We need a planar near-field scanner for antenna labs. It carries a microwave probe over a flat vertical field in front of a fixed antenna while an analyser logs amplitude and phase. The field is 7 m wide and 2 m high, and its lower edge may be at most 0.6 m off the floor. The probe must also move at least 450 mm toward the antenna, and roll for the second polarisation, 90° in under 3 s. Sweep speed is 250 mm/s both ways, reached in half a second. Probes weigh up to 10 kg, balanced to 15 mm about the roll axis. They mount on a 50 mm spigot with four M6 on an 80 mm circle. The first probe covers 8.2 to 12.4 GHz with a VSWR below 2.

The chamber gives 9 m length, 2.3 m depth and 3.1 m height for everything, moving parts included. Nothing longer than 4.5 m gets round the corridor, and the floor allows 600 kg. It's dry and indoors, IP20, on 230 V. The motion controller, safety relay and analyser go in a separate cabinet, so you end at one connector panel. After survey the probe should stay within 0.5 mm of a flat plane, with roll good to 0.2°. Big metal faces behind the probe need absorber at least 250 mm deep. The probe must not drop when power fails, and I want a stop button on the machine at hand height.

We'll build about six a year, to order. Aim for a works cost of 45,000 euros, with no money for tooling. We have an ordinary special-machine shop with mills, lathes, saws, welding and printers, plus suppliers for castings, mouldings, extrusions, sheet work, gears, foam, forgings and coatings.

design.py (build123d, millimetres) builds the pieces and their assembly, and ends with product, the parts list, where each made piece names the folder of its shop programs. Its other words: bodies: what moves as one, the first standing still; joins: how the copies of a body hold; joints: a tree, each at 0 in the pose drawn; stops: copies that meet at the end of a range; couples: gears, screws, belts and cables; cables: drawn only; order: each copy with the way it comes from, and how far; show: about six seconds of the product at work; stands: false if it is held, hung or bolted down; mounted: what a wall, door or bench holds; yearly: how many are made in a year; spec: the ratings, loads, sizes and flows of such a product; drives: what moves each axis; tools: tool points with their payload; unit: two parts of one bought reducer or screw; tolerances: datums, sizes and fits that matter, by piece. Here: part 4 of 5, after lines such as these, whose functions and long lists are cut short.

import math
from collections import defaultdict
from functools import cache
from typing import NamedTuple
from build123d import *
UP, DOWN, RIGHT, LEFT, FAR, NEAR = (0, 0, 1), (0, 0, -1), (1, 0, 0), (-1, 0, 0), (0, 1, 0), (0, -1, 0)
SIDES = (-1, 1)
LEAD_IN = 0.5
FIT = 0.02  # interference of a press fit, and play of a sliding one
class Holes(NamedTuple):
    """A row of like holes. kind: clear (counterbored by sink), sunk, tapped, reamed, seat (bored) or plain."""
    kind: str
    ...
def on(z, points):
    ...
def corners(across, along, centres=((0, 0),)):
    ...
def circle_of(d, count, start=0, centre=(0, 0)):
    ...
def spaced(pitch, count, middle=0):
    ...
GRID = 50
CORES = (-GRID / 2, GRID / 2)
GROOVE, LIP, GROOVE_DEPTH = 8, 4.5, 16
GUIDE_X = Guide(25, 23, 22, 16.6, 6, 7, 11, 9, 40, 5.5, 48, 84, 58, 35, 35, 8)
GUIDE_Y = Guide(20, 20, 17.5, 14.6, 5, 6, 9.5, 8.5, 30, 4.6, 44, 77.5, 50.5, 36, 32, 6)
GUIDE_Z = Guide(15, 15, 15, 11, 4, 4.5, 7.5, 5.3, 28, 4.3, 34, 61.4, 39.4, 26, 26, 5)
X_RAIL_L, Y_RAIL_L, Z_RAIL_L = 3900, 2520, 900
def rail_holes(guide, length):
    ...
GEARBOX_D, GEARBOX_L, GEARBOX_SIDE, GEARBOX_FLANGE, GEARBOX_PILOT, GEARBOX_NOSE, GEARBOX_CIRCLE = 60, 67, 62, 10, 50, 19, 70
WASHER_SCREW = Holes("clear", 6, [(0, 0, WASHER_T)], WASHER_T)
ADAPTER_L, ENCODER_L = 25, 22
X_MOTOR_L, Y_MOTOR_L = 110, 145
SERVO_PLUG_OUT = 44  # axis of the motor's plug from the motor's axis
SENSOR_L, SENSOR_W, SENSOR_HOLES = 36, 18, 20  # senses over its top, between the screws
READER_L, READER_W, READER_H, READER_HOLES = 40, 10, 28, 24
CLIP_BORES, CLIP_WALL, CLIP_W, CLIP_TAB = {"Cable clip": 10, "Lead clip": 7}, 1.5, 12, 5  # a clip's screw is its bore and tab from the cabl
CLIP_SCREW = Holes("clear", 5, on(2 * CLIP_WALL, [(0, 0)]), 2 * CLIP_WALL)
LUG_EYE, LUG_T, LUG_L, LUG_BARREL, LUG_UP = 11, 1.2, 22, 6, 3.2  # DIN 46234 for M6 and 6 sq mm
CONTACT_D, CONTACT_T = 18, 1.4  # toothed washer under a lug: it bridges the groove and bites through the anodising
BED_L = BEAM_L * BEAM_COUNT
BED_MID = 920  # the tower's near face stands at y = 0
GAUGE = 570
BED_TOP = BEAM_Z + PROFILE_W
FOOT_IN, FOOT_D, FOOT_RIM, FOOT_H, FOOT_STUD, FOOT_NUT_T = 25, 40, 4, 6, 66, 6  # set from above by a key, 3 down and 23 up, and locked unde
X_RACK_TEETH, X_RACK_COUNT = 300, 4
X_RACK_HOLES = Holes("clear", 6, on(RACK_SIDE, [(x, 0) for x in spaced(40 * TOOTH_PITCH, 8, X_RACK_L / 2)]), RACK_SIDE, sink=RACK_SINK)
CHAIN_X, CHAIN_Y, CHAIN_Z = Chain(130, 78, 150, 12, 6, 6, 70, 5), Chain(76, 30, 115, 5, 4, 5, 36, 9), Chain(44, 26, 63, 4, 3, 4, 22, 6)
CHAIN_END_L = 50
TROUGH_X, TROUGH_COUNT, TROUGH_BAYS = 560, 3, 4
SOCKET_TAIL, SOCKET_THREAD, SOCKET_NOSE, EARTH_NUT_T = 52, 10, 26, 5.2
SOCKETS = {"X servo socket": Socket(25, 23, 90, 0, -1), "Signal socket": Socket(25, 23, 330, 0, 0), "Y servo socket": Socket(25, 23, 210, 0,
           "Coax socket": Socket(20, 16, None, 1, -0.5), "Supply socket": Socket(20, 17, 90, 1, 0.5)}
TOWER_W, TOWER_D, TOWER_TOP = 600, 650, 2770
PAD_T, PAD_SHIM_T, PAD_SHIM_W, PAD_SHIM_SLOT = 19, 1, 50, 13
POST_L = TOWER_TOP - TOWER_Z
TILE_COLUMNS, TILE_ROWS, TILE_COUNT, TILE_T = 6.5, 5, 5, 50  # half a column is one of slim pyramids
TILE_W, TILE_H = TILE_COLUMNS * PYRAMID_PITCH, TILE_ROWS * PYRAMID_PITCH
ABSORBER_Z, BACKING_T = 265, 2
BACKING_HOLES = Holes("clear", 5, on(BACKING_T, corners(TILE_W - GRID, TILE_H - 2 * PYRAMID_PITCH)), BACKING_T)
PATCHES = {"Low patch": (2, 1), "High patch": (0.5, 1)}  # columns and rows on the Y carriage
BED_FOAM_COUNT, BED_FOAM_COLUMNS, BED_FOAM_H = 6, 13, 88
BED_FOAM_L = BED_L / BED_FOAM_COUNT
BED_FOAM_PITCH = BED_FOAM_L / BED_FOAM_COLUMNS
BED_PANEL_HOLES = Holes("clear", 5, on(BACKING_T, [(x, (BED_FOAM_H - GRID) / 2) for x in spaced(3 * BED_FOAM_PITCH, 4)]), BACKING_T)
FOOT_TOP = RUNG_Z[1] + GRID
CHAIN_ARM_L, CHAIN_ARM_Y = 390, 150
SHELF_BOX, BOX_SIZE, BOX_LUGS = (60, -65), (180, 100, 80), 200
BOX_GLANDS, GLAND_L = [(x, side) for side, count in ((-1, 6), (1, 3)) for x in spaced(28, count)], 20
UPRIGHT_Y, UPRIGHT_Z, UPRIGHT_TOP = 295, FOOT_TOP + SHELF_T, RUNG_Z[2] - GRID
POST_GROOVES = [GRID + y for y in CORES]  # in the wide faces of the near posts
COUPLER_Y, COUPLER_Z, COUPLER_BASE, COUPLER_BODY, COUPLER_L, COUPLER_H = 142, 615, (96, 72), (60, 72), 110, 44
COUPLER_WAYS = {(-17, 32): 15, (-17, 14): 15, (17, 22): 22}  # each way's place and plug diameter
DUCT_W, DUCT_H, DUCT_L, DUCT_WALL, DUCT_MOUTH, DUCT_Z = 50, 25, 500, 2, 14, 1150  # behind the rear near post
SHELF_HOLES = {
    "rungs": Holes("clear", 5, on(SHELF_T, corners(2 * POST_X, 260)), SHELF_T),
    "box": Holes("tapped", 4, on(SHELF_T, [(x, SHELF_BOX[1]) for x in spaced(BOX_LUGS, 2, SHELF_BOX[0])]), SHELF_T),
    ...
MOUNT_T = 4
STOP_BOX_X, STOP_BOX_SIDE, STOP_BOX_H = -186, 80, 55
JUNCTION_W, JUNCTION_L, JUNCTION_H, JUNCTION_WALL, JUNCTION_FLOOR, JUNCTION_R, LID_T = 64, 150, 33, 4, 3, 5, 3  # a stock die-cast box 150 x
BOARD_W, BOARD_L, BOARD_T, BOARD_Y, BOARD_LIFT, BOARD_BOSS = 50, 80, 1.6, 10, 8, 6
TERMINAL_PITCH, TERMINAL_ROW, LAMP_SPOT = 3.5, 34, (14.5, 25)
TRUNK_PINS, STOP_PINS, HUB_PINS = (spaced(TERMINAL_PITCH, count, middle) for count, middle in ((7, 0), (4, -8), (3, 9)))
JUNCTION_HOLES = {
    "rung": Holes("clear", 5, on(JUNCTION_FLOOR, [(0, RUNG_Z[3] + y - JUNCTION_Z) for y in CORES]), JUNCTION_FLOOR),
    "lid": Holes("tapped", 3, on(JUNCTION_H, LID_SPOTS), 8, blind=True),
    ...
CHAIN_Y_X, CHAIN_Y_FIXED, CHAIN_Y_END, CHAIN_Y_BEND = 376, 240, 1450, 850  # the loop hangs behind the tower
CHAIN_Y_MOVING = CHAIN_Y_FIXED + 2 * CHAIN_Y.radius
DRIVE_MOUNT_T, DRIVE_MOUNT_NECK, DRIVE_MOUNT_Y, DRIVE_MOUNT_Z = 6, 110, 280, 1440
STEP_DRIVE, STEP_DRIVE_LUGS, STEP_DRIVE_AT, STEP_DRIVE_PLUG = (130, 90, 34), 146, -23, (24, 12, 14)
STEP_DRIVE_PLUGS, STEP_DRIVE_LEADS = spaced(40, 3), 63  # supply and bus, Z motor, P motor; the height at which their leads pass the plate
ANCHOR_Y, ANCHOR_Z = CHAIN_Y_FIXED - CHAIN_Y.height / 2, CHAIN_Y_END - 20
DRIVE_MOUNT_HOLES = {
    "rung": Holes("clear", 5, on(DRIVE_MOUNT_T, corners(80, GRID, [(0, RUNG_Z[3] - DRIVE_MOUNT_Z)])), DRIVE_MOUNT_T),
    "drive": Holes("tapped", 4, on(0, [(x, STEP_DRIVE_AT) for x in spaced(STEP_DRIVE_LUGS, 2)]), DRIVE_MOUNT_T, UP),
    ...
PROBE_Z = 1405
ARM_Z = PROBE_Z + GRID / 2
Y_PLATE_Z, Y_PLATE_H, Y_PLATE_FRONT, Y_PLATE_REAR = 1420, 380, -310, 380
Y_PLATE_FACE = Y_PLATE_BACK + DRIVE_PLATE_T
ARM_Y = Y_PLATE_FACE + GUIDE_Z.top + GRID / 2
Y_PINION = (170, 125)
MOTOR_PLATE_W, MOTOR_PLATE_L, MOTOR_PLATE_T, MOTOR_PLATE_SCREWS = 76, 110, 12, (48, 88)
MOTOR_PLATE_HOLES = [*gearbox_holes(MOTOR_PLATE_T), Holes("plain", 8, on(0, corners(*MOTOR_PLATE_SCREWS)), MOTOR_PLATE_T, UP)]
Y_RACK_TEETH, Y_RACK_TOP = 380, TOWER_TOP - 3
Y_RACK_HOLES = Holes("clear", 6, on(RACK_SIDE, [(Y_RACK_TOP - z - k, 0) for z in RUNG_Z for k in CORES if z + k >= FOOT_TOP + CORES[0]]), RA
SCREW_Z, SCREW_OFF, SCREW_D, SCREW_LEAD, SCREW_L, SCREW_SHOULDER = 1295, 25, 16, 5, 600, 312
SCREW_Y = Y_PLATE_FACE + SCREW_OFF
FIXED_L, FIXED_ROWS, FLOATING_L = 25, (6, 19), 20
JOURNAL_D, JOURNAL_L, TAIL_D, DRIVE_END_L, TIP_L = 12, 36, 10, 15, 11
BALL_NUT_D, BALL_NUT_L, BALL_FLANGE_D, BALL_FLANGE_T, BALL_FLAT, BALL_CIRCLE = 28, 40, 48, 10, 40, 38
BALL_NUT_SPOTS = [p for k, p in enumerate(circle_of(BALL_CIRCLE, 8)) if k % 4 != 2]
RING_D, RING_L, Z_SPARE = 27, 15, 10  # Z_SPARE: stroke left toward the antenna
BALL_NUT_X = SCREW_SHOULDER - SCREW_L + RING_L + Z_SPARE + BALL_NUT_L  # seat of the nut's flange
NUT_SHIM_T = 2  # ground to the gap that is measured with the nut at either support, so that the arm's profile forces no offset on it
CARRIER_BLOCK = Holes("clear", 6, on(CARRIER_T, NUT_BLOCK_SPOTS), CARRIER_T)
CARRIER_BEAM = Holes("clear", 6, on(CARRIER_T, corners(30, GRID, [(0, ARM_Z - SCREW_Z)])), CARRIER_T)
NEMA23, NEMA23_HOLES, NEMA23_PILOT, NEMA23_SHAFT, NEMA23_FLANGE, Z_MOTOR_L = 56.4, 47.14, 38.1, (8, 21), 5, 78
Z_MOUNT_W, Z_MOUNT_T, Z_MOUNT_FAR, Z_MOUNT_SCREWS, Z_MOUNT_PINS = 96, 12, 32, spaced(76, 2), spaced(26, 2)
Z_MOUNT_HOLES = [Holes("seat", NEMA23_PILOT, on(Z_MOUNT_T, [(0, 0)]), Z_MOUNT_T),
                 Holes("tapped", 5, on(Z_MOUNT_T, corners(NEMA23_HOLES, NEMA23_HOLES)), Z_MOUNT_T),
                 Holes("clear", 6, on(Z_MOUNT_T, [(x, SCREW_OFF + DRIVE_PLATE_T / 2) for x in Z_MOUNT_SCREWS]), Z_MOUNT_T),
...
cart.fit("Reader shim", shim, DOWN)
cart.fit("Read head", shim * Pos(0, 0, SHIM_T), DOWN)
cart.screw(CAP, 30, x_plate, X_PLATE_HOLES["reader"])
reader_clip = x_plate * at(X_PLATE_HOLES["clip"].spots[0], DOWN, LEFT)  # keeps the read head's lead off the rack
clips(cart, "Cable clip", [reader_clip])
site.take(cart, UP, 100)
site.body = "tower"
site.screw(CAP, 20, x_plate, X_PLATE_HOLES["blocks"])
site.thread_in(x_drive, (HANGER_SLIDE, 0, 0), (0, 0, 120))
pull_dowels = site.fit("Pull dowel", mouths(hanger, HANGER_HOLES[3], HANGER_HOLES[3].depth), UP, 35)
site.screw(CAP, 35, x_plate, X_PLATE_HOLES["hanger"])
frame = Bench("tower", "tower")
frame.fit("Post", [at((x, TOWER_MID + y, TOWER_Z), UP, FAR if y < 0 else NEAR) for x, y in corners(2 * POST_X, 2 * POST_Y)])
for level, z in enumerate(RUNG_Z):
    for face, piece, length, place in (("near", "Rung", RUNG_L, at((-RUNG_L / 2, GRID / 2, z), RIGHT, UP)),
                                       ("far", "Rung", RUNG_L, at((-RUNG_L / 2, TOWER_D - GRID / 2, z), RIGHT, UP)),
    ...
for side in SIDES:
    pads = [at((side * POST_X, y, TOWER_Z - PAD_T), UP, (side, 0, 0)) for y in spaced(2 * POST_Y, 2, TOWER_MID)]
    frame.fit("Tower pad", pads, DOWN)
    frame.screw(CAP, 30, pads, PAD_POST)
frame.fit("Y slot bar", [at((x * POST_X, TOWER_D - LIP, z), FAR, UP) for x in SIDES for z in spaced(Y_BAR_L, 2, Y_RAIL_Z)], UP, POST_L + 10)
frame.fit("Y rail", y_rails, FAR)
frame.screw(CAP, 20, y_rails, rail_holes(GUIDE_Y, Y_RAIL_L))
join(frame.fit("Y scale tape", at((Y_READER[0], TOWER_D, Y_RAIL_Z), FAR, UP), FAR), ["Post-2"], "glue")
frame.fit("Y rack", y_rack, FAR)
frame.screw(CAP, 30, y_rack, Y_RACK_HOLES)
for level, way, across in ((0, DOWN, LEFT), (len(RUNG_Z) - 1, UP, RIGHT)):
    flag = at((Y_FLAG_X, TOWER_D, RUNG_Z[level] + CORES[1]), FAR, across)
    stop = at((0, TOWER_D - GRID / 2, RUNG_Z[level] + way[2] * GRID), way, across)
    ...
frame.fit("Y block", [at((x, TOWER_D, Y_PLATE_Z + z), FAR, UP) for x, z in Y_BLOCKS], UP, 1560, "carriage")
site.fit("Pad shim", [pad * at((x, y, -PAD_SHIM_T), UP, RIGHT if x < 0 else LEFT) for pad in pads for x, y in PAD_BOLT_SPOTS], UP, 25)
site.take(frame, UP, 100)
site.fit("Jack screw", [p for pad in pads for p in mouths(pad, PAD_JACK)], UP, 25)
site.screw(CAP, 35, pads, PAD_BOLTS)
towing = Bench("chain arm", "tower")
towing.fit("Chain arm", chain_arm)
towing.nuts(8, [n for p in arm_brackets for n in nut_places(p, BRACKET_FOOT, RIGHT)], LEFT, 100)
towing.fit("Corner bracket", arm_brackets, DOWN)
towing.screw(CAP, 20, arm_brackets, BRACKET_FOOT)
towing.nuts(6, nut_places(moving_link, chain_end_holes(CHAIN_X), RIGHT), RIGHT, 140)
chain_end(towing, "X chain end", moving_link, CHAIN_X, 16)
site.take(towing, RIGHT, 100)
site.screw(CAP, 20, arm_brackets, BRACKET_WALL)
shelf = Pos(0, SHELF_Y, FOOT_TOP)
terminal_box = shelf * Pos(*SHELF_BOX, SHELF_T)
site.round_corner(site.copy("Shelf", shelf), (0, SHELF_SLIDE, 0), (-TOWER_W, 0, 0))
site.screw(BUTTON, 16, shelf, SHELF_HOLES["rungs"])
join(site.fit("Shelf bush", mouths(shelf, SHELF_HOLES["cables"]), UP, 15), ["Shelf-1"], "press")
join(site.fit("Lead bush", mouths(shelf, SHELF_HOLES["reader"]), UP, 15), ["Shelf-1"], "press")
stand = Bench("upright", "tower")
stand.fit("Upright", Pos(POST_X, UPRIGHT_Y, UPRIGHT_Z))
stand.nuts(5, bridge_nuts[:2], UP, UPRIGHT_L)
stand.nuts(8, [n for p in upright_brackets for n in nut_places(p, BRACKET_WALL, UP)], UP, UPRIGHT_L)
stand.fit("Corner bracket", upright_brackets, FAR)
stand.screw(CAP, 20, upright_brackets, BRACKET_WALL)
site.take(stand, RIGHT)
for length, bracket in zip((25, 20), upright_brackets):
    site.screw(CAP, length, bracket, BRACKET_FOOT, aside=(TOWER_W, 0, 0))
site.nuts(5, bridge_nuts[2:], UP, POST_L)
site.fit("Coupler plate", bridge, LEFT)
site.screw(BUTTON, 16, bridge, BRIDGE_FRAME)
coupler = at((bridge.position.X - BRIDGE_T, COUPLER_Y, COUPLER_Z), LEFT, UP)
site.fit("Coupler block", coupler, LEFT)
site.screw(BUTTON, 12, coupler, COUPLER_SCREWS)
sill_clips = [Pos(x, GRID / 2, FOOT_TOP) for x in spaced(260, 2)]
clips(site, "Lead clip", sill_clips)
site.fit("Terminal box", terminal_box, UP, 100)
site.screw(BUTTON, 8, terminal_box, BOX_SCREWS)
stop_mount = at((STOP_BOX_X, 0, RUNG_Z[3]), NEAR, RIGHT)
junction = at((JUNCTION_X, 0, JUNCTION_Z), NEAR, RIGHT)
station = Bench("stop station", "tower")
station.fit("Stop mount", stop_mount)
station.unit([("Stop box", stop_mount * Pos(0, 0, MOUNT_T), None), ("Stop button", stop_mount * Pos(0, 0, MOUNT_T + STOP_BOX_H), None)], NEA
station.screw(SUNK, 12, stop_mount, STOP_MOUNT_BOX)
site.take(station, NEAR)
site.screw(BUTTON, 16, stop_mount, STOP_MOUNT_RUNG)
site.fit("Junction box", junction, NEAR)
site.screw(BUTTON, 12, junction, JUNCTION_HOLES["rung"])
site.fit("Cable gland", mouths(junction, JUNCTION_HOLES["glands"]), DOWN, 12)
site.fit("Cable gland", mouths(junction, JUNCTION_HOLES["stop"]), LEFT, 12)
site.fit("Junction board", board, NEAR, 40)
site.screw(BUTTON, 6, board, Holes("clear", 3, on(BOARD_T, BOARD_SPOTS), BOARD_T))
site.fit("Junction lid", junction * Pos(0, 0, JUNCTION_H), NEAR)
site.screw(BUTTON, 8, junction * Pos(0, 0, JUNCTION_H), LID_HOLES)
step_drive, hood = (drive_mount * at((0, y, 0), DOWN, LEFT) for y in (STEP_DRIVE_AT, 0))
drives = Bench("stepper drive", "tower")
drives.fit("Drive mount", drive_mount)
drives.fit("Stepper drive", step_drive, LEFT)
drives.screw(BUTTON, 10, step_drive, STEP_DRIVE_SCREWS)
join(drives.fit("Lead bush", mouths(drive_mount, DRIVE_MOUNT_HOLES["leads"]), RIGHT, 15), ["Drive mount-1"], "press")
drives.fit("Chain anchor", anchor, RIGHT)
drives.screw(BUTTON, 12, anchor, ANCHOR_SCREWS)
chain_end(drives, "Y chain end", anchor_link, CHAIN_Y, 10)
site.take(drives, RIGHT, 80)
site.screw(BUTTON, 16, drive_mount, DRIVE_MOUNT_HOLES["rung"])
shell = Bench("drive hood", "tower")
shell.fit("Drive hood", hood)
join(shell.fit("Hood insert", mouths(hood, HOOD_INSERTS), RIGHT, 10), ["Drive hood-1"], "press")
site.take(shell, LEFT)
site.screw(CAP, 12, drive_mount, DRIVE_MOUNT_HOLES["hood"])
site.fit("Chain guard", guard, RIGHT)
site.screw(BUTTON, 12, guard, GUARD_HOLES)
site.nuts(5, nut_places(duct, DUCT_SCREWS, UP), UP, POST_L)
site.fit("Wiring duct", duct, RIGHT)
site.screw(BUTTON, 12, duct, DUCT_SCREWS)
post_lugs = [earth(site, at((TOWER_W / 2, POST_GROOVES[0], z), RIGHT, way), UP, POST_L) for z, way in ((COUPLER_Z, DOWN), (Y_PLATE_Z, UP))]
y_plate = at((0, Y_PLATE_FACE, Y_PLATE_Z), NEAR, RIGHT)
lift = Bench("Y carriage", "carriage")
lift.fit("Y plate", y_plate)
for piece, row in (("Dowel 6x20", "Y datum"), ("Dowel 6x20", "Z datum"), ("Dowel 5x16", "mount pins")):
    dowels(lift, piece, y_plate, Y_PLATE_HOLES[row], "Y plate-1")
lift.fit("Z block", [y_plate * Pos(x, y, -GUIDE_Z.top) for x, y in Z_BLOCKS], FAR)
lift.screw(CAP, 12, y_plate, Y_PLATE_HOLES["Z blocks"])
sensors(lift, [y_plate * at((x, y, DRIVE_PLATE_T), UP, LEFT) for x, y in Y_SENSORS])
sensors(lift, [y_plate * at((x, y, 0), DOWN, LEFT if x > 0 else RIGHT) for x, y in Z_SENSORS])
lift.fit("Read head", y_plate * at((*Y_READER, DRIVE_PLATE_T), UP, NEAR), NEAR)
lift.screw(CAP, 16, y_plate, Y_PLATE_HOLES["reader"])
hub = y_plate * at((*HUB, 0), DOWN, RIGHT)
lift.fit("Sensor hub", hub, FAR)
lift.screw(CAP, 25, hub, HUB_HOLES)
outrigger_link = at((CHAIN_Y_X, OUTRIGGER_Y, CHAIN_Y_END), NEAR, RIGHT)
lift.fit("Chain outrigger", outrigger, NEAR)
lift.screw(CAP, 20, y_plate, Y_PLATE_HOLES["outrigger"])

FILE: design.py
chain_end(lift, "Y chain end", outrigger_link, CHAIN_Y, 10)
join(lift.fit("Carriage bush", mouths(y_plate, Y_PLATE_HOLES["cables"]), NEAR, 25), ["Y plate-1"], "press")
carriage_lug = earth(lift, at(world(y_plate, Y_PLATE_HOLES["earth"].spots[0]), NEAR, DOWN))
plate_clips = {lead: [at(world(y_plate, spot), FAR, way) for spot in on(0, spots)] for lead, (_, spots, way) in PLATE_CLIPS.items()}
for lead, places in plate_clips.items():
    clips(lift, PLATE_CLIPS[lead][0], places)
z_anchor, z_fixed_link = at(Z_ANCHOR_AT, RIGHT, FAR), at((CHAIN_Z_FIXED, CHAIN_Z_Y, Z_ANCHOR_AT.Z), DOWN, FAR)
lift.fit("Z chain anchor", z_anchor, FAR)
lift.screw(BUTTON, 16, z_anchor, Z_ANGLE_SCREWS)
chain_end(lift, "Z chain end", z_fixed_link, CHAIN_Z, 8)
y_servo = at(world(y_plate, (*Y_PINION, -MOTOR_PLATE_T)), NEAR, DOWN)
y_drive = Bench("Y drive", "carriage")
y_drive.fit("Y motor plate", y_servo)
servo_drive(y_drive, "Y", y_servo, MOTOR_PLATE_HOLES[1], Y_RACK_TOP - y_servo.position.Z)
site.body = "carriage"
site.take(lift, FAR, 260)
site.screw(CAP, 12, y_plate, Y_PLATE_HOLES["Y blocks"])
site.take(y_drive, FAR)
motor_washers = mouths(y_servo, MOTOR_PLATE_HOLES[2])
site.fit("Large washer", motor_washers, FAR, 10)
site.screw(CAP, 25, motor_washers, WASHER_SCREW)
site.fit("Y chain bend", at((CHAIN_Y_X, CHAIN_Y_FIXED + CHAIN_Y.radius, CHAIN_Y_BEND), NEAR, RIGHT), RIGHT, 80, "Y chain bend")

# ---------------------------------------------------------------- arm and polarisation head

arm = Bench("arm", "arm")
arm.fit("Arm beam", at((ARM_NOSE, ARM_Y, ARM_Z), RIGHT, UP))
z_rails = [at((Z_RAIL_X, ARM_Y - GRID / 2, ARM_Z + z), NEAR, RIGHT) for z in CORES]
arm.fit("Z slot bar", [p * Pos(0, 0, -LIP) for p in z_rails], RIGHT, ARM_L)
arm.fit("Z rail", z_rails, NEAR)
arm.screw(CAP, 20, z_rails, rail_holes(GUIDE_Z, Z_RAIL_L))
cheeks = [at((HEAD_X, ARM_Y + y, PROBE_Z), NEAR, RIGHT) for y in (-GRID / 2, GRID / 2 + CHEEK_T)]
cheek_screws = [CHEEK_BEAM, CHEEK_BEAM._replace(spots=[(x, y, 0) for x, y, _ in CHEEK_BEAM.spots], way=UP)]
carrier = at((BALL_NUT_X - BALL_NUT_L / 2, ARM_Y + GRID / 2, SCREW_Z), FAR, LEFT)
tube = at((HEAD_X, ARM_Y, ARM_Z - GRID - TUBE_H / 2), RIGHT, UP)
p_mount = at((P_GEARBOX_X, ARM_Y, PROBE_Z - P_DROP), LEFT, NEAR)
finder_base = Pos(FINDER_X, ARM_Y, ARM_Z + GRID)
arm_clips = [at((x, ARM_Y + GRID / 2, ARM_Z + CORES[1]), FAR, LEFT) for x in (-480, -590, -810)]
strap = at((P_GEARBOX_X - P_MOUNT_L / 2, ARM_Y + GRID / 2, PROBE_Z - P_DROP), FAR, LEFT)
rf_arm_clips = [at((x, ARM_Y + GRID / 2, ARM_Z + CORES[1]), FAR, RIGHT) for x in (-440, -720)]
arm.nuts(5, [n for p in arm_clips + rf_arm_clips for n in nut_places(p, CLIP_SCREW, LEFT)], LEFT, 520)
clips(arm, "Cable clip", arm_clips)
clips(arm, "Lead clip", rf_arm_clips)
arm.nuts(6, nut_places(strap, STRAP_BEAM, RIGHT), LEFT, 340)
arm.nuts(6, [n for cheek, holes in zip(cheeks, cheek_screws) for n in nut_places(cheek, holes, RIGHT)] + nut_places(finder_base, FINDER_BEAM, RIGHT), LEFT, 260)
arm.nuts(6, nut_places(carrier, CARRIER_BEAM, RIGHT), RIGHT, 360)
arm.nuts(5, nut_places(tube, TUBE_SCREWS, RIGHT), LEFT, 340)
finder = Bench("rangefinder", "arm")
finder.fit("Finder base", finder_base)
finder.unit([(piece, finder_base * Pos(0, 0, FINDER_BASE_T), None) for piece in ("Rangefinder", "Rangefinder optics")], UP)
finder.screw(SUNK, 16, finder_base, FINDER_SCREWS)
arm.take(finder, UP)
arm.screw(CAP, 20, finder_base, FINDER_BEAM)

P_TURN = Rot(0, 0, 180 / P_PINION_TEETH + math.degrees(P_BACKLASH / (P_MODULE * P_PINION_TEETH / 2)))  # a gap of the pinion faces the wheel, and one flank bears
p_drive = Bench("P gear motor", "arm")
p_drive.unit([("P gearbox", p_mount, None), ("P motor", p_mount, None), ("P gearbox output", p_mount, "P shaft")])
p_coupling = p_mount * Pos(0, 0, P_COUPLING_AT) * Rot(0, 0, 90)
p_drive.fit("P coupling", p_coupling, LEFT, 20, "P shaft")
p_drive.screw(CAP, P_COUPLING.screw_l, p_coupling, P_COUPLING.holes([0]), "P shaft")
p_drive.fit("P motor mount", p_mount, LEFT)
p_drive.screw(CAP, 45, p_mount, P_MOUNT_HOLES[1])
p_drive.fit("P motor strap", strap, FAR)
p_drive.screw(CAP, 16, strap, STRAP_MOUNT)
arm.take(p_drive, FAR)
arm.screw(CAP, 20, strap, STRAP_BEAM)
arm.fit("Shaft tube", tube, DOWN)
arm.screw(BUTTON, 12, tube, TUBE_SCREWS)
for piece, cheek, holes, way in zip(("Cheek", "Gland cheek"), cheeks, cheek_screws, (NEAR, FAR)):
    arm.fit(piece, cheek, way)
    arm.screw(CAP, 20, cheek, holes)
rf_port, home_port = mouths(cheeks[1], CHEEK_GLANDS)
arm.fit("RF feed-through", rf_port, FAR, 20)
arm.fit("Cable gland", home_port, FAR, 12)

head = at((HEAD_X, ARM_Y, PROBE_Z), LEFT, NEAR)
ahead = lambda distance, drop=0: head * Pos(0, -drop, distance)
housing = Bench("gear housing", "arm")
housing.fit("Gear housing", head)
housing.unit([("Rotary joint stator", head, None), ("Rotary joint rotor", head, "probe")], RIGHT, 95)
housing.screw(CAP, 10, head, JOINT_HOLES)
housing.unit([(f"Bearing {part}", ahead(HOUSING_WALL - SMALL_BEARING[2], P_DROP), body) for part, body in (("outer", None), ("inner", "P shaft"))], LEFT, 45)
dowels(housing, "Dowel 5x16", head, HOUSING_HOLES["pins"], "Gear housing-1")
arm.take(housing, LEFT, 50)
arm.screw(CAP, 20, head, HOUSING_HOLES["low cheek"])
arm.screw(CAP, 20, head, HOUSING_HOLES["high cheek"])
shaft = Bench("P shaft", "P shaft")
p_pinion = ahead(HOUSING_WALL, P_DROP) * P_TURN
shaft.fit("Drive shaft", ahead(SHAFT_END - SHAFT_L, P_DROP) * P_TURN)
shaft.fit("P pinion", p_pinion, LEFT, 45)
shaft.fit("Set screw", mouths(p_pinion, P_PINION_SCREW, SHAFT_FLAT + FIT / 2), heading(p_pinion, RIGHT), 10)
arm.take(shaft, LEFT, SHAFT_L + 10)
arm.screw(CAP, P_COUPLING.screw_l, p_coupling, P_COUPLING.holes([1]), "P shaft")

front, roller = ahead(HOUSING_L), ahead(ROLLER_AT)
spindle = ahead(ROLLER_AT + ROLLER_T)
nose = Bench("spindle unit", "arm")
nose.fit("Bearing plate", front)
nose.unit([(f"Bearing {part}", ahead(HOUSING_L, P_DROP), body) for part, body in (("outer", None), ("inner", "P shaft"))], RIGHT, 10)
nose.unit([("Roller bearing outer", roller, None), ("Roller bearing inner", roller, "probe")], LEFT, 15)
nose.screw(CAP, 16, roller, ROLLER_HOLES)
nose.fit("Spindle", spindle, LEFT, 45, "probe")
nose.screw(CAP, 16, spindle, SPINDLE_HOLES["ring"], "probe")
wheel = ahead(ROLLER_AT - WHEEL_L)
split = Bench("split wheel", "probe")  # the loose half turns only by the teeth's wear and run-out, and counts with the wheel
split.fit("P wheel", wheel)
split.fit("Wheel spring", [wheel * at((side * SPRING_R, side * SPRING_POCKET[1] / 2, WHEEL_W), (0, -side, 0)) for side in SIDES], LEFT, 10)
split.fit("P wheel half", wheel * Pos(0, 0, WHEEL_W) * Rot(0, 0, -math.degrees(HALF_TURN)), LEFT, 25)
join(split.fit("Circlip", wheel * Pos(0, 0, CIRCLIP_AT), LEFT, 15), ["P wheel-1"], "snap")
nose.take(split, RIGHT, 30)
nose.screw(CAP, 25, wheel, WHEEL_HOLES, "probe")
dowels(nose, "Dowel 6x30", spindle, SPINDLE_HOLES["pins"], "Spindle-1", "probe")
drive_pin = spindle * at((0, ROTOR_D / 2 - ROTOR_SLOT_DEPTH + LEAD_IN, DRIVE_PIN_AT), FAR)
join(nose.fit("Dowel 3x12", drive_pin, UP, FLANGE_D / 2, "probe"), ["Spindle-1"], "press")
arm.take(nose, LEFT, 65)
arm.screw(CAP, 20, front, FRONT_HOLES["screws"])
home = head * Pos(0, HOME_UP, ROLLER_AT - WHEEL_L - HOME_GAP)
arm.fit("Home sensor", home, RIGHT, 35)
arm.fit("Sensor nut", head * at((0, HOME_UP, 0), DOWN, RIGHT), RIGHT, 20)
roof = Pos(HEAD_X, ARM_Y, ARM_Z - GRID + CHEEK_H)
arm.fit("Neck roof", roof, UP)
arm.screw(BUTTON, 8, roof, ROOF_HOLES)
site.take(arm, LEFT, 420)
join(["Bearing outer-1", "Bearing outer-2"], ["Gear housing-1", "Bearing plate-1"], "press")
join(["Bearing inner-1", "Bearing inner-2"], ["Drive shaft-1"], "glue")  # slide fits, with a bearing compound that can be parted
join(["P coupling-1"] * 2, ["Drive shaft-1", "P gearbox output-1"], "clamp")

# ---------------------------------------------------------------- ball screw and its motor

on_screw = lambda x, way=LEFT: at((x, SCREW_Y, SCREW_Z), way, UP)
support_at = lambda x: at((x, SCREW_Y, SCREW_Z), RIGHT, DOWN)
fixed, floating = support_at(SCREW_SHOULDER), at((SCREW_SHOULDER - SCREW_L, SCREW_Y, SCREW_Z), LEFT, UP)
nut_block = on_screw(BALL_NUT_X - BALL_NUT_L, RIGHT)
feed = Bench("ball screw", "carriage")
feed.unit([("Ball screw", on_screw(SCREW_SHOULDER), "Z screw"), ("Ball nut", on_screw(BALL_NUT_X), "arm")])
feed.fit("Nut block", nut_block, LEFT, 110, "arm")
feed.screw(CAP, 20, on_screw(BALL_NUT_X), Holes("clear", 5, on(-BALL_FLANGE_T, BALL_NUT_SPOTS), BALL_FLANGE_T, UP), "arm")
for kind, place, way in (("Fixed", fixed, RIGHT), ("Floating", floating, LEFT)):
    support = Bench(f"{kind.lower()} support", "carriage")
    block, _ = support.unit([(f"{kind} support", place, None), (f"{kind} support race", place, "Z screw")])
    join(support.fit("Buffer ring", place * Pos(0, 0, -RING_L), -Vector(way), 10), [block], "glue")
    feed.take(support, way, 90)
join(["Floating support race-1"], ["Ball screw-1"], "press")  # a push fit, kept by the circlip that comes with the support
feed.fit("Screw lock nut", fixed * Pos(0, 0, FIXED_L + 1), RIGHT, 35, "Z screw")
z_coupling = fixed * Pos(0, 0, JOURNAL_L + DRIVE_END_L - Z_COUPLING.grip)
feed.fit("Z coupling", z_coupling, RIGHT, 20, "Z screw")
site.take(feed, FAR, 100)
site.screw(CAP, 45, fixed, support_holes(FIXED_ROWS))
site.screw(CAP, 45, floating, support_holes([FLOATING_L / 2]))
site.fit("Nut shim", carrier * Pos(0, 0, -NUT_SHIM_T), FAR, body="arm")
site.fit("Nut carrier", carrier, FAR, body="arm")
site.screw(CAP, 25, carrier, CARRIER_BLOCK, "arm")
site.screw(CAP, 20, carrier, CARRIER_BEAM, "arm")
z_tow = at(Z_TOW_AT, RIGHT, FAR)
site.fit("Z chain tow", z_tow, FAR, body="arm")
site.screw(BUTTON, 12, z_tow, Z_ANGLE_SCREWS, "arm")
chain_end(site, "Z chain end", at((CHAIN_Z_MOVING, CHAIN_Z_Y, Z_TOW_AT.Z + Z_ANGLE_T), UP, FAR), CHAIN_Z, 8, body="arm")
site.fit("Z chain bend", at((CHAIN_Z_BEND, CHAIN_Z_Y, CHAIN_Z_LOW + CHAIN_Z.radius), UP, FAR), FAR, body="Z chain bend")
z_mount = on_screw(Y_PLATE_REAR, RIGHT)
z_motor = on_screw(Y_PLATE_REAR + Z_MOUNT_T) * Rot(0, 0, 180)
site.fit("Z motor mount", z_mount, RIGHT)

site.screw(CAP, 25, z_mount, Z_MOUNT_HOLES[2])
site.unit([("Z motor", z_motor, None), ("Z motor shaft", z_motor, "Z screw")], RIGHT)
site.screw(CAP, 16, z_motor, Holes("clear", 5, on(-NEMA23_FLANGE, corners(NEMA23_HOLES, NEMA23_HOLES)), NEMA23_FLANGE, UP))
site.screw(CAP, Z_COUPLING.screw_l, z_coupling, Z_COUPLING.holes(), "Z screw")
join(["Z coupling-1"] * 2, ["Ball screw-1", "Z motor shaft-1"], "clamp")
cover = at((COVER_X, Y_PLATE_FACE, COVER_Z), RIGHT, FAR)
site.fit("Screw cover", cover, FAR, 120)
site.screw(BUTTON, 8, cover, COVER_HOLES)

# ---------------------------------------------------------------- absorber, probe and collar

shield = at((Y_PLATE_FRONT, SHIELD_Y, Y_PLATE_Z), LEFT, NEAR)
site.fit("Carriage shield", shield, LEFT, 30)
site.screw(BUTTON, 12, shield, SHIELD_HOLES)
for (piece, size), (y, z) in zip(PATCHES.items(), (SHIELD_LOW, SHIELD_HIGH)):
    absorber(site, piece, shield * Pos(-y, z, SHIELD_T), *size, ["Carriage shield-1"])

site.body = "tower"
backings = [at((-TOWER_W / 2, TILE_W / 2, ABSORBER_Z + TILE_H * (k + 0.5)), LEFT, NEAR) for k in range(TILE_COUNT)]
site.nuts(5, [n for p in backings for n in nut_places(p, BACKING_HOLES, UP)], UP, POST_L)
for k, backing in enumerate(backings, 1):
    tile = Bench(f"tile {k}", "tower")
    sheet = tile.fit("Backing panel", backing)
    absorber(tile, "Tile base", backing * Pos(0, 0, BACKING_T), TILE_COLUMNS, TILE_ROWS, sheet)
    site.take(tile, LEFT, 310)
    site.screw(BUTTON, 12, backing, BACKING_HOLES)

site.body = "bed"
bed_strips = [at((-(GAUGE + GRID) / 2, y, BED_TOP - BED_FOAM_H / 2), LEFT, NEAR) for y in spaced(BED_FOAM_L, BED_FOAM_COUNT, BED_MID)]
site.nuts(5, [n for p in bed_strips for n in nut_places(p, BED_PANEL_HOLES, FAR)], FAR, BED_L)
for k, bed_strip in enumerate(bed_strips, 1):
    strip = Bench(f"bed absorber {k}", "bed")
    sheet = strip.fit("Bed panel", bed_strip)
    absorber(strip, "Bed foam", bed_strip * Pos(0, 0, BACKING_T), BED_FOAM_COLUMNS, 1, sheet, BED_FOAM_PITCH)
    site.take(strip, LEFT, 310)
    site.screw(BUTTON, 12, bed_strip, BED_PANEL_HOLES)

site.body = "probe"
flange = spindle * Pos(0, 0, SPINDLE_FACE)
probe = Bench("probe", "probe")
probe.fit("Probe flange", flange)
launcher = probe.fit("Launcher", flange, RIGHT, 30)
ridge = probe.fit("Launcher ridge", flange * at((RIDGE_W / 2, -PIN_UP_RIDGE, RIDGE_AT), LEFT, UP), LEFT, 15)
guide = probe.fit("Waveguide", flange * Pos(0, 0, PROBE_FLANGE_T - SOCKET_DEPTH), LEFT, 40)
join(launcher + guide + ridge * 2, ["Probe flange-1"] * 2 + launcher + guide, "solder")
site.take(probe, LEFT, 30)
site.screw(CAP, 20, flange, PROBE_HOLES["spindle"])
site.fit("Collar pillar", mouths(flange, PROBE_HOLES["collar"]), LEFT, 15)
collar_plate = flange * Pos(0, 0, PROBE_FLANGE_T + PILLAR_L)
collar = Bench("collar", "probe")  # comes off with four screws, and opens the way to the probe's
sheet = collar.fit("Collar plate", collar_plate)
join(collar.fit("Collar absorber", collar_plate * Pos(0, 0, COLLAR_PLATE_T), LEFT, 20), sheet, "glue")
site.take(collar, LEFT, 170)
site.screw(BUTTON, 12, collar_plate, COLLAR_SCREWS)


# ================================================================ cables

def laid(body, radius, *corners):
    """Points and directions along a polyline with round corners."""
    spots = [Vector(corner) for corner in corners]
    ways = [(b - a).normalized() for a, b in zip(spots, spots[1:])]
    points = [(spots[0], ways[0])]
    for corner, come, go in zip(spots[1:], ways, ways[1:]):
        back = radius * math.tan(math.radians(come.get_angle(go)) / 2)
        points += [(corner - come * back, come), (corner + go * back, go)]
    return [[body, spot, way] for spot, way in (*points, (spots[-1], ways[-1]))]


def half_turn(body, centre, radius, out, ahead):
    """Starts on the `out` side of its centre, heading `ahead`."""
    out, ahead = Vector(out), Vector(ahead)
    return [[body, Vector(centre) + (out * c + ahead * s) * radius, ahead * c - out * s] for c, s in circle_of(2, 8)[:5]]


def cable(d, *legs, finish="black rubber"):
    points = [point for leg in legs for point in leg]
    return {"d": d, "finish": finish, "through": [p for p, last in zip(points, [None, *points]) if not last or (Vector(p[1]) - Vector(last[1])).length > 0.5]}


def lanes(middle, **leads):
    """Where the leads lie side by side in a chain."""
    edge, spots = middle - sum(leads.values()) / 2 - len(leads) / 2, {}
    for name, d in leads.items():
        spots[name], edge = edge + (d + 1) / 2, edge + d + 1
    return spots


SERVO_LEAD, TRUNK, STEP_LEAD, HUB_LEAD, SENSOR_LEAD, COAX, JUMPER, EARTH, CORE = 13, 11, 9, 7, 4.5, 6, 2.2, 4.5, 1.4  # diameters
GREY_SHEATH = "light grey plastic"
WIDE, COAX_BEND, TIGHT, FINE = 40, 5 * COAX, 27, 18  # radii that they are laid to
X_LANES = lanes(TROUGH_X, rf=COAX, x_servo=SERVO_LEAD, signal=TRUNK, supply=STEP_LEAD, y_servo=SERVO_LEAD, earth=EARTH)
Y_LANES = lanes(CHAIN_Y_X, earth=EARTH, servo=SERVO_LEAD, trunk=HUB_LEAD, z_motor=STEP_LEAD, p_motor=STEP_LEAD, scale=SENSOR_LEAD, rf=COAX)
Z_LANES = lanes(CHAIN_Z_Y, p_motor=STEP_LEAD, rf=COAX, finder=SENSOR_LEAD, home=SENSOR_LEAD)
CHAIN_X_HIGH = CHAIN_X_LOW + 2 * CHAIN_X.radius
BOX_Z = terminal_box.position.Z + BOX_SIZE[2] / 2
scale_gland, drive_gland, signal_gland, supply_gland, trunk_gland, reader_gland, *sensor_glands = (
    world(terminal_box, (x, side * (BOX_SIZE[1] / 2 + GLAND_L), BOX_SIZE[2] / 2)) for x, side in BOX_GLANDS)
shelf_hole, reader_hole = (world(shelf, SHELF_HOLES[row].spots[0]) for row in ("cables", "reader"))
plate_hole = world(y_plate, (*Y_CABLE_HOLE, 0))
supply_plug, z_drive_plug, p_drive_plug = (world(step_drive, (-x, STEP_DRIVE[1] / 2 + STEP_DRIVE_PLUG[1], STEP_DRIVE[2] / 2)) for x in STEP_DRIVE_PLUGS)
*junction_glands, home_gland = (world(p, (0, 0, GLAND_CAP)) for p in PLACES["Cable gland"])
(trunk_in, trunk_out), (scale_in, scale_out), (servo_in, servo_out) = ([world(coupler, (x, *way)) for x in spaced(COUPLER_L, 2)] for way in COUPLER_WAYS)
ports = [world(hub, (x, y, HUB_SIZE[2] + PLUG_L)) for x, y in sorted(HUB_PORTS, key=lambda p: (p[1], p[0]))]  # upper row, then lower row
leads = [world(p, (SENSOR_L / 2, 0, SENSOR_W / 2)) for p in PLACES["Inductive sensor"]]
reader_leads = [world(p, (READER_L / 2, 0, SENSOR_W / 2)) for p in PLACES["Read head"]]
x_plug, y_plug = (world(p, (0, -SERVO_PLUG_OUT, -GEARBOX_L - ADAPTER_L - length - ENCODER_L)) for p, length in ((hanger, X_MOTOR_L), (y_servo, Y_MOTOR_L)))
z_plug = world(z_motor, (0, -NEMA23 / 2 - 22, 12 - Z_MOTOR_L))
p_plug = world(p_mount, (0, 0, -P_GEARBOX_L - P_MOTOR_L - 12))
finder_plug = world(finder_base, Vector(FINDER_PLUG) + (PLUG_L, 0, FINDER_BASE_T))
ARM_LANES = dict(zip(("earth", "signal", "supply", "x_servo", "y_servo", "rf"), spaced(14, 6, CHAIN_ARM_Y - 10)))  # on the chain arm
ARM_LANE_Z = FOOT_TOP + GRID + 16
DUCT_X, DUCT_LANES = (TOWER_W + DUCT_H) / 2, lanes(POST_GROOVES[1], rf=COAX, scale=SENSOR_LEAD, trunk=HUB_LEAD, servo=SERVO_LEAD, supply=STEP_LEAD)
DRIVE_LEAD_Z = DRIVE_MOUNT_Z + STEP_DRIVE_LEADS + 1
OVER_PLATE, OVER_OUTRIGGER = Y_PLATE_Z + Y_PLATE_H / 2 + 20, ANCHOR_Z + OUTRIGGER.path[1][1] + STEP_LEAD
PLATE_LANES = {name: plate_hole + (x, 0, z) for name, (x, z) in zip(Y_LANES, ((0, 28), *corners(16, 16), (0, 16), (16, 0)))}  # the earth wire stops short of the plate


def x_chain_bend(x):
    return half_turn("X chain bend", (x, CHAIN_X_BEND, CHAIN_X_LOW + CHAIN_X.radius), CHAIN_X.radius, DOWN, NEAR)


def y_chain_bend(x):
    return half_turn("Y chain bend", (x, CHAIN_Y_FIXED + CHAIN_Y.radius, CHAIN_Y_BEND), CHAIN_Y.radius, NEAR, DOWN)


def through_x_chain(lane, radius, start, onward):
    """From the panel through the X chain and along the chain arm into the tower."""
    x = X_LANES[lane]
    return (laid("bed", radius, *start, (x, CHAIN_X_FIXED + 90, CHAIN_X_LOW), (x, CHAIN_X_FIXED - CHAIN_END_L, CHAIN_X_LOW)) + x_chain_bend(x)
            + laid("tower", radius, (x, CHAIN_X_MOVING - CHAIN_END_L, CHAIN_X_HIGH), (x, 255, CHAIN_X_HIGH), (x, 255, ARM_LANE_Z), (x, ARM_LANES[lane], ARM_LANE_Z), *onward))


def from_panel(socket, lane, *onward):
    tail = world(sockets[socket], (0, 0, -SOCKET_TAIL))
    return through_x_chain(lane, WIDE, [tail, tail + (0, -60, 0)], onward)


def off_lug(lug, run=0):
    return world(lug, (LUG_L + run, 0, LUG_UP))


def into_box(socket, lane, gland):
    return from_panel(socket, lane, (gland.X + 110, ARM_LANES[lane], ARM_LANE_Z), (gland.X, ARM_LANES[lane], BOX_Z), gland)


def up_duct(lane):
    """The corner under the wiring duct, and the place where a lead leaves its top."""
    return [Vector(DUCT_X, DUCT_LANES[lane], DUCT_Z + z) for z in (-DUCT_L / 2 - 20, DUCT_L / 2)]


def from_coupler(lane, plug, rise):
    """Over the coupler plate, out of the tower and up the duct."""
    return [plug, plug + (0, 0, rise), (DUCT_X, plug.Y, plug.Z + rise), *up_duct(lane)]


def from_drive(plug, run):
    """Up from a plug under the hood, and out through its grommet."""
    return [plug, (plug.X, plug.Y, DRIVE_LEAD_Z), Vector(plug.X + run, plug.Y, DRIVE_LEAD_Z)]


def to_carriage(lane, radius, before, after):
    """Over into the Y chain's fixed end, through the chain, along the outrigger and to the Y plate."""
    x, through, last = Y_LANES[lane], PLATE_LANES[lane], before[-1]
    level = max(last.Z, CHAIN_Y_END + CHAIN_END_L / 2 + radius)
    rise = [(last.X, last.Y, DRIVE_LEAD_Z + DUCT_LANES["supply"] - last.Y)] * (level > last.Z)  # the leads from the post turn one over the other
    over = max(level, OVER_OUTRIGGER)
    return (laid("tower", radius, *before, *rise, (x, CHAIN_Y_FIXED, level), (x, CHAIN_Y_FIXED, CHAIN_Y_END - CHAIN_END_L)) + y_chain_bend(x)
            + laid("carriage", radius, (x, CHAIN_Y_MOVING, CHAIN_Y_END - CHAIN_END_L), (x, CHAIN_Y_MOVING, over), (x, CHAIN_Y_MOVING + 85, over),
                   through + (0, -70, 0), *after))


def into_z_chain(lane, x, z):
    """The corners by which a lead on the carriage comes down to the Z chain."""
    return [(x, Z_LANES[lane], z), (x, Z_LANES[lane], CHAIN_Z_HIGH), (CHAIN_Z_FIXED + CHAIN_END_L / 2, Z_LANES[lane], CHAIN_Z_HIGH)]


def to_arm(lane, radius, *onward):
    """Round the Z chain's bend and out of its moving end."""
    y = Z_LANES[lane]
    return (half_turn("Z chain bend", (CHAIN_Z_BEND, y, CHAIN_Z_LOW + CHAIN_Z.radius), CHAIN_Z.radius, UP, RIGHT)
            + laid("arm", radius, (CHAIN_Z_MOVING + CHAIN_END_L / 2, y, CHAIN_Z_LOW), (CHAIN_Z_MOVING - CHAIN_END_L, y, CHAIN_Z_LOW), *onward))


def over_y_motor(lane, clip_row, run):
    """From the Y plate's bush through two clips along its upper edge."""
    through, (first, last) = PLATE_LANES[lane], (through_clip(place, piece=PLATE_CLIPS[clip_row][0]) for place in plate_clips[clip_row])
    return [through + (0, run, 0), (through.X, through.Y + run, first.Z), first + (30, 0, 0), (45, last.Y, last.Z)]


def through_shelf(gland, *start):
    x, y = (gland.X + shelf_hole.X) / 2, shelf_hole.Y - 15
    return cable(SENSOR_LEAD, laid("tower", FINE, *start, (x, y, Vector(start[-1]).Z), (x, y, BOX_Z), gland + (0, 22, 0), gland))


def to_port(port, level, *start):
    """From a sensor on the carriage up to this level, and round into its port."""
    x, y, _ = start[-1]
    return cable(SENSOR_LEAD, laid("carriage", FINE, *start, (x, y, level), (port.X, port.Y + 40, level), port + (0, 40, 0), port))


def from_port(lane, port):
    return laid("carriage", FINE, port, *into_z_chain(lane, port.X, port.Z))


def limit_lead(port, off, *start):
    """From a Z limit up through two clips behind the arm."""
    low, high = (through_clip(place, (off, 0)) for place in plate_clips["limits"])
    return cable(SENSOR_LEAD, laid("carriage", FINE, *start, (low.X, low.Y, start[0].Z), (high.X, high.Y, port.Z - 36), (port.X, port.Y + 40, port.Z - 36), port + (0, 40, 0), port))


def core(*corners):
    """One core of a cable inside the junction box."""
    return cable(CORE, laid("tower", 5.5, *[world(junction, corner) for corner in corners]), finish="grey plastic")


def over_board(x, *start):
    return core(*start, (x, -36, OVER_BOARD), (x, FAR_PINS + 16, OVER_BOARD), (x, FAR_PINS + 16, PIN_UP), (x, FAR_PINS, PIN_UP))


def through_clip(place, off=(0, 0), piece="Cable clip"):
    across, up = clip_middle(CLIP_BORES[piece])
    return world(place, (0, across + off[0], up + off[1]))


def along_arm(lane, off, count, *onward):
    """From the Z chain through so many of the arm's clips."""
    spots = [through_clip(place, (0, off)) for place in arm_clips[:count]]
    return to_arm(lane, FINE, spots[0] + (40, 0, 0), spots[-1] + (-25, 0, 0), *onward)


def chain_runs(chain, bend, middle, across, way, runs):
    """The side bands of a chain's straight runs (body, middle of the end link), out to its bend."""
    across, way, layers = Vector(across), Vector(way), round(chain.height / CHAIN_Z.height)
    d = min(chain.height / layers, chain.width / 3)
    starts = [(body, Vector(link) + way * CHAIN_END_L / 2 + across * side + across.cross(way) * layer)
              for body, link in runs for side in spaced(chain.width - d, 2) for layer in spaced(d, layers)]
    return [cable(round(d), [[body, start, way], [bend, start + way * (Vector(middle) - start).dot(way), way]], finish="black plastic") for body, start in starts]


SHEATH_END = 38  # from a gland's cap to where the cores come out

PIN_UP, OVER_BOARD = JUNCTION_FLOOR + BOARD_LIFT + BOARD_T + 3, JUNCTION_H - 6
NEAR_PINS, FAR_PINS = BOARD_Y - TERMINAL_ROW - 2, BOARD_Y + TERMINAL_ROW + 2
sheaths = [Vector(spot) + Vector(row.way) * (SHEATH_END - GLAND_CAP) for row in (JUNCTION_HOLES["glands"], JUNCTION_HOLES["stop"]) for spot in row.spots]
stop_gland = world(stop_mount, (0, -STOP_BOX_SIDE / 2 - GLAND_L, MOUNT_T + 22))
joint_plug, home_lead = world(head, (0, 0, -JOINT_BEHIND - SMA_L)), world(home, (0, 0, -HOME_L))
rf_inside, rf_outside = (world(rf_port, (0, 0, z)) for z in (-CHEEK_T - FEED_JACK_L, FEED_HEX + FEED_JACK_L))
on_sill, rf_along = ([through_clip(place, piece="Lead clip") for place in places] for places in (sill_clips, rf_arm_clips))
past_rung = [Vector(gland.X, gland.Y, UPRIGHT_TOP - 30) for gland in junction_glands[:2]]
rear_limit_clip = through_clip(plate_clips["rear limit"][0], piece="Lead clip")
hub_gland = world(hub, (HUB_SIZE[0] / 2 + GLAND_L, 0, HUB_SIZE[2] / 2))

CABLES = [
    # The straight runs of the three chains change their length, and are drawn by their side bands
    *chain_runs(CHAIN_X, "X chain bend", (0, CHAIN_X_BEND, 0), RIGHT, NEAR,
                [("bed", (TROUGH_X, CHAIN_X_FIXED, CHAIN_X_LOW)), ("tower", (TROUGH_X, CHAIN_X_MOVING, CHAIN_X_HIGH))]),
    *chain_runs(CHAIN_Y, "Y chain bend", (0, 0, CHAIN_Y_BEND), RIGHT, DOWN,
                [("tower", (CHAIN_Y_X, CHAIN_Y_FIXED, CHAIN_Y_END)), ("carriage", (CHAIN_Y_X, CHAIN_Y_MOVING, CHAIN_Y_END))]),
    *chain_runs(CHAIN_Z, "Z chain bend", (CHAIN_Z_BEND, 0, 0), FAR, RIGHT,
                [("carriage", (CHAIN_Z_FIXED, CHAIN_Z_Y, CHAIN_Z_HIGH)), ("arm", (CHAIN_Z_MOVING, CHAIN_Z_Y, CHAIN_Z_LOW))]),
    # X servo; Y servo, by way of the coupler block
    cable(SERVO_LEAD, from_panel("X servo socket", "x_servo", (190, ARM_LANES["x_servo"], ARM_LANE_Z), (190, shelf_hole.Y + 12, ARM_LANE_Z),
                                 (shelf_hole.X + 10, shelf_hole.Y + 12, ARM_LANE_Z), (shelf_hole.X + 10, shelf_hole.Y + 12, x_plug.Z),
                                 (shelf_hole.X + 10, x_plug.Y, x_plug.Z), x_plug)),
    cable(SERVO_LEAD, from_panel("Y servo socket", "y_servo", (servo_in.X, servo_in.Y, ARM_LANE_Z), servo_in)),
    cable(SERVO_LEAD, to_carriage("servo", WIDE, from_coupler("servo", servo_out, 50),
                                  [PLATE_LANES["servo"] + (0, 60, 0), (235, 860, y_plug.Z), (235, y_plug.Y + 50, y_plug.Z), y_plug + (0, 50, 0), y_plug])),
    # 48 V and bus: to the terminal box, and from there under the coupler plate and up the duct to the stepper drive
    cable(STEP_LEAD, into_box("Supply socket", "supply", supply_gland)),
    cable(STEP_LEAD, laid("tower", TIGHT, drive_gland, drive_gland + (0, -40, 0), drive_gland + (0, -40, 56), (DUCT_X, 210, BOX_Z + 56), (DUCT_X, 210, 700),
                          *up_duct("supply"), (DUCT_X, DUCT_LANES["supply"], DRIVE_LEAD_Z), *from_drive(supply_plug, 62)[::-1])),
    # Z motor, P motor
    cable(STEP_LEAD, to_carriage("z_motor", TIGHT, from_drive(z_drive_plug, 55),
                                 [PLATE_LANES["z_motor"] + (0, 70, 0), (z_plug.X, z_plug.Y + 65, PLATE_LANES["z_motor"].Z), z_plug + (0, 65, 0), z_plug])),
    cable(STEP_LEAD, to_carriage("p_motor", TIGHT, from_drive(p_drive_plug, 75), over_y_motor("p_motor", "P motor", 70) + into_z_chain("p_motor", -60, 1615)),
          to_arm("p_motor", TIGHT, p_plug + (70, 0, 0), p_plug)),
    # 24 V trunk: to the terminal box, on to the junction board, to the stop button and to the carriage's hub
    cable(TRUNK, into_box("Signal socket", "signal", signal_gland)),
    cable(HUB_LEAD, laid("tower", WIDE, trunk_gland, trunk_gland + (0, -60, 0), trunk_gland + (0, -60, 110), past_rung[0], world(junction, sheaths[0])), finish=GREY_SHEATH),
    cable(6, laid("tower", 22, stop_gland, (stop_gland.X, junction_glands[2].Y, junction_glands[2].Z), world(junction, sheaths[2])), finish=GREY_SHEATH),
    *[core(sheaths[0], sheaths[0] + (0, 5, 0), (x, NEAR_PINS - 12, PIN_UP), (x, NEAR_PINS, PIN_UP)) for x in TRUNK_PINS],
    *[over_board(x, sheaths[1], sheaths[1] + (0, 5, 0)) for x in HUB_PINS],
    *[over_board(x, sheaths[2], (x, sheaths[2].Y, sheaths[2].Z)) for x in STOP_PINS],
    cable(HUB_LEAD, laid("tower", TIGHT, world(junction, sheaths[1]), past_rung[1], trunk_in + (-62, -15, 45), trunk_in + (-62, -15, -30), trunk_in + (0, 0, -30), trunk_in),
          finish=GREY_SHEATH),
    cable(HUB_LEAD, to_carriage("trunk", TIGHT, from_coupler("trunk", trunk_out, 55),
                                 [PLATE_LANES["trunk"] + (0, 40, 0), (PLATE_LANES["trunk"].X, 735, 1595), (110, 735, 1595), hub_gland + (75, 0, 0), hub_gland])),
    # X home and X limits
    *[through_shelf(gland, lead, lead + (-40, 0, 0)) for gland, lead in zip(sensor_glands, leads[:3])],
    # X read head: up through the X plate's window and the shelf, and along the near rung, away from the servo's lead
    cable(SENSOR_LEAD, laid("tower", FINE, reader_leads[0], through_clip(reader_clip) + (-25, 0, 0), through_clip(reader_clip) + (125, 0, 0), through_clip(reader_clip) + (125, 0, 90),
                            reader_hole - (0, 0, 50), reader_hole + (0, 0, 30), on_sill[0] - (80, 0, 0), on_sill[1] + (50, 0, 0), on_sill[1] + (95, 35, 8), on_sill[1] + (50, 70, 4),
                            reader_gland + (0, -85, -34), reader_gland + (0, -25, 0), reader_gland)),
    # Y read head: a screened lead of its own, by the coupler block to the terminal box
    cable(SENSOR_LEAD, laid("tower", FINE, scale_gland, scale_gland + (0, -25, 0), scale_gland + (0, -25, 45), scale_in + (-62, 70, -24), scale_in + (0, 0, -24), scale_in)),
    cable(SENSOR_LEAD, to_carriage("scale", FINE, from_coupler("scale", scale_out, 25),
                                   [PLATE_LANES["scale"] + (0, 25, 0), (PLATE_LANES["scale"].X, 720, OVER_PLATE + 12), (reader_leads[1].X + 45, 720, OVER_PLATE + 12),
                                    (reader_leads[1].X + 45, reader_leads[1].Y, OVER_PLATE + 12), reader_leads[1] + (45, 0, -25), reader_leads[1] + (0, 0, -25), reader_leads[1]])),
    # Y home, Y limits and Z limits
    *[to_port(ports[k], OVER_PLATE + 4, lead, lead + (-run, 0, 0)) for k, run, lead in zip((4, 5, 3), (36, 28, 20), leads[3:6])],
    limit_lead(ports[6], -SENSOR_LEAD / 2, leads[6]),
    limit_lead(ports[7], SENSOR_LEAD / 2, leads[7], rear_limit_clip + (30, 0, 0), rear_limit_clip + (-30, 0, 0)),
    # Rangefinder and P home, through the Z chain
    cable(SENSOR_LEAD, from_port("finder", ports[0]), along_arm("finder", -SENSOR_LEAD / 2, 2, (finder_plug.X + 45, 795, 1488), finder_plug + (18, 0, 0), finder_plug)),
    cable(SENSOR_LEAD, from_port("home", ports[1]),
          along_arm("home", SENSOR_LEAD / 2, 3, home_gland + (70, 30, 15), home_gland + (0, 30, 0), (home_gland.X, ARM_Y, home_gland.Z), home_lead)),
    # RF: one length with its plugs on, from the panel through all three chains to the feed-through in the cheek, and a jumper in the neck
    cable(COAX, from_panel("Coax socket", "rf", (400, ARM_LANES["rf"], ARM_LANE_Z), (DUCT_X, DUCT_LANES["rf"], COUPLER_Z), up_duct("rf")[0]),
          to_carriage("rf", COAX_BEND, up_duct("rf"), over_y_motor("rf", "RF", 50) + into_z_chain("rf", -45, 1588)),
          to_arm("rf", COAX_BEND, rf_along[0] + (35, 0, 0), rf_along[-1] - (40, 0, 0), rf_outside + (80, 60, 0), rf_outside + (0, 60, 0), rf_outside)),
    cable(JUMPER, laid("arm", 9, joint_plug, (rf_inside.X, ARM_Y, rf_inside.Z), rf_inside), finish="tin"),
    # Earth: from the panel's studs to the bed and to the tower, and from the tower to the Y carriage
    *[cable(EARTH, run, finish="green plastic") for run in (
        laid("bed", FINE, off_lug(panel_lugs[0]), off_lug(panel_lugs[0], 50), off_lug(bed_lug, 45), off_lug(bed_lug)),
        through_x_chain("earth", 14, [off_lug(panel_lugs[1]), off_lug(panel_lugs[1], 14), off_lug(panel_lugs[1], 14) + (0, -130, 0)],
                        [(350, ARM_LANES["earth"], ARM_LANE_Z), off_lug(post_lugs[0], 40), off_lug(post_lugs[0])]),
        to_carriage("earth", 14, [off_lug(post_lugs[1])], [off_lug(carriage_lug, 14), off_lug(carriage_lug)]))],
]


def copies(piece, shape):
    return [place * shape for place in PLACES[piece]]


if __name__ == "__main__":
    assembly = Compound(children=[
        *copies("Bed beam", make_bed_beam()),  # Bed beam
        *copies("Splice plate", make_splice_plate()),  # Splice plate
        *copies("X slot bar", make_x_slot_bar()),  # X slot bar
        *copies("End beam", make_end_beam()),  # End beam
        *copies("Contact washer", ring(CONTACT_D, 6.4, CONTACT_T)),  # Contact washer
        *copies("Earth lug", make_earth_lug()),  # Earth lug
        *copies("Cable clip", make_cable_clip(CLIP_BORES["Cable clip"])),  # Cable clip
        *copies("Lead clip", make_cable_clip(CLIP_BORES["Lead clip"])),  # Lead clip
        *copies("Long sleeper", make_long_sleeper()),  # Long sleeper
        *copies("Sleeper", make_sleeper()),  # Sleeper
        *copies("Corner bracket", make_corner_bracket()),  # Corner bracket
        *copies("Levelling foot", make_levelling_foot()),  # Levelling foot
        *copies("Anchor foot", make_anchor_foot()),  # Anchor foot
        *copies("Lock nut M12", make_nut(12, 18, FOOT_NUT_T)),  # Lock nut M12
        *copies("X rail", make_rail(GUIDE_X, X_RAIL_L)),  # X rail
        *copies("X scale tape", make_tape(BED_L - 100)),  # X scale tape
        *copies("X rack", make_rack(X_RACK_TEETH, X_RACK_HOLES)),  # X rack
        *copies("Large washer", make_large_washer()),  # Large washer
        *copies("Limit flag", make_limit_flag()),  # Limit flag
        *copies("X block", make_block(GUIDE_X)),  # X block
        *copies("End stop", make_end_stop()),  # End stop
        *copies("Buffer", make_buffer()),  # Buffer
        *copies("Chain trough", make_chain_trough()),  # Chain trough
        *copies("X chain end", make_chain_end(CHAIN_X)),  # X chain end
        *copies("X chain bend", make_chain_bend(CHAIN_X)),  # X chain bend
        *copies("Connector panel", make_connector_panel()),  # Connector panel
        *copies("X servo socket", make_panel_socket(SOCKETS["X servo socket"])),  # X servo socket
        *copies("Signal socket", make_panel_socket(SOCKETS["Signal socket"])),  # Signal socket
        *copies("Y servo socket", make_panel_socket(SOCKETS["Y servo socket"])),  # Y servo socket
        *copies("Supply socket", make_panel_socket(SOCKETS["Supply socket"])),  # Supply socket
        *copies("Coax socket", make_panel_socket(SOCKETS["Coax socket"])),  # Coax socket
        *copies("Socket nut M20", make_nut(20, 24, 4)),  # Socket nut M20
        *copies("Socket nut M25", make_nut(25, 29, 4)),  # Socket nut M25
        *copies("Earth nut", make_nut(6, 10, EARTH_NUT_T)),  # Earth nut
        *copies("Drive hanger", make_drive_hanger()),  # Drive hanger

        *copies("X gearbox", make_gearbox()),  # X gearbox
        *copies("X servo motor", make_servo_motor(X_MOTOR_L)),  # X servo motor
        *copies("X gearbox output", make_gearbox_output()),  # X gearbox output
        *copies("Key", make_parallel_key()),  # Key
        *copies("Rack pinion", make_rack_pinion()),  # Rack pinion
        *copies("Dowel 6x20", make_dowel(6, 20)),  # Dowel 6x20
        *copies("Pull dowel", make_pull_dowel(6, 30)),  # Pull dowel
        *copies("X plate", make_x_plate()),  # X plate
        *copies("Inductive sensor", make_sensor()),  # Inductive sensor
        *copies("Reader shim", make_reader_shim()),  # Reader shim
        *copies("Read head", make_read_head()),  # Read head
        *copies("Post", make_post()),  # Post
        *copies("Rung", make_rung()),  # Rung
        *copies("Side rung", make_side_rung()),  # Side rung
        *copies("Joint plate", make_joint_plate()),  # Joint plate
        *copies("Tower pad", make_tower_pad()),  # Tower pad
        *copies("Pad shim", make_pad_shim()),  # Pad shim
        *copies("Y slot bar", make_y_slot_bar()),  # Y slot bar
        *copies("Y rail", make_rail(GUIDE_Y, Y_RAIL_L)),  # Y rail
        *copies("Y scale tape", make_tape(Y_RAIL_L - 120)),  # Y scale tape
        *copies("Y rack", make_rack(Y_RACK_TEETH, Y_RACK_HOLES)),  # Y rack
        *copies("Y stop", make_y_stop()),  # Y stop
        *copies("Y block", make_block(GUIDE_Y)),  # Y block
        *copies("Jack screw", make_set_screw(10, PAD_T + PAD_SHIM_T)),  # Jack screw
        *copies("Chain arm", make_chain_arm()),  # Chain arm
        *copies("Shelf", make_shelf()),  # Shelf
        *copies("Shelf bush", make_cable_bush(SHELF_HOLES["cables"])),  # Shelf bush
        *copies("Terminal box", make_terminal_box()),  # Terminal box
        *copies("Stop mount", make_stop_mount()),  # Stop mount
        *copies("Stop box", make_stop_box()),  # Stop box
        *copies("Stop button", make_stop_button()),  # Stop button
        *copies("Junction box", make_junction_box()),  # Junction box
        *copies("Cable gland", make_gland()),  # Cable gland
        *copies("Junction board", make_junction_board()),  # Junction board
        *copies("Junction lid", make_junction_lid()),  # Junction lid
        *copies("Drive mount", make_drive_mount()),  # Drive mount
        *copies("Stepper drive", make_step_drive()),  # Stepper drive
        *copies("Drive hood", make_drive_hood()),  # Drive hood
        *copies("Hood insert", make_insert()),  # Hood insert
        *copies("Lead bush", make_cable_bush(DRIVE_MOUNT_HOLES["leads"])),  # Lead bush
        *copies("Wiring duct", make_wiring_duct()),  # Wiring duct
        *copies("Upright", make_upright()),  # Upright
        *copies("Coupler plate", make_coupler_plate()),  # Coupler plate
        *copies("Chain anchor", make_chain_anchor()),  # Chain anchor
        *copies("Y chain end", make_chain_end(CHAIN_Y)),  # Y chain end
        *copies("Chain guard", make_chain_guard()),  # Chain guard
        *copies("Coupler block", make_coupler_block()),  # Coupler block
        *copies("Y plate", make_y_plate()),  # Y plate
        *copies("Z block", make_block(GUIDE_Z)),  # Z block
        *copies("Z chain anchor", make_z_chain_anchor()),  # Z chain anchor
        *copies("Z chain end", make_chain_end(CHAIN_Z)),  # Z chain end
        *copies("Y motor plate", make_y_motor_plate()),  # Y motor plate
        *copies("Y gearbox", make_gearbox()),  # Y gearbox
        *copies("Y servo motor", make_servo_motor(Y_MOTOR_L)),  # Y servo motor
        *copies("Y gearbox output", make_gearbox_output()),  # Y gearbox output
        *copies("Sensor hub", make_sensor_hub()),  # Sensor hub
        *copies("Chain outrigger", make_chain_outrigger()),  # Chain outrigger
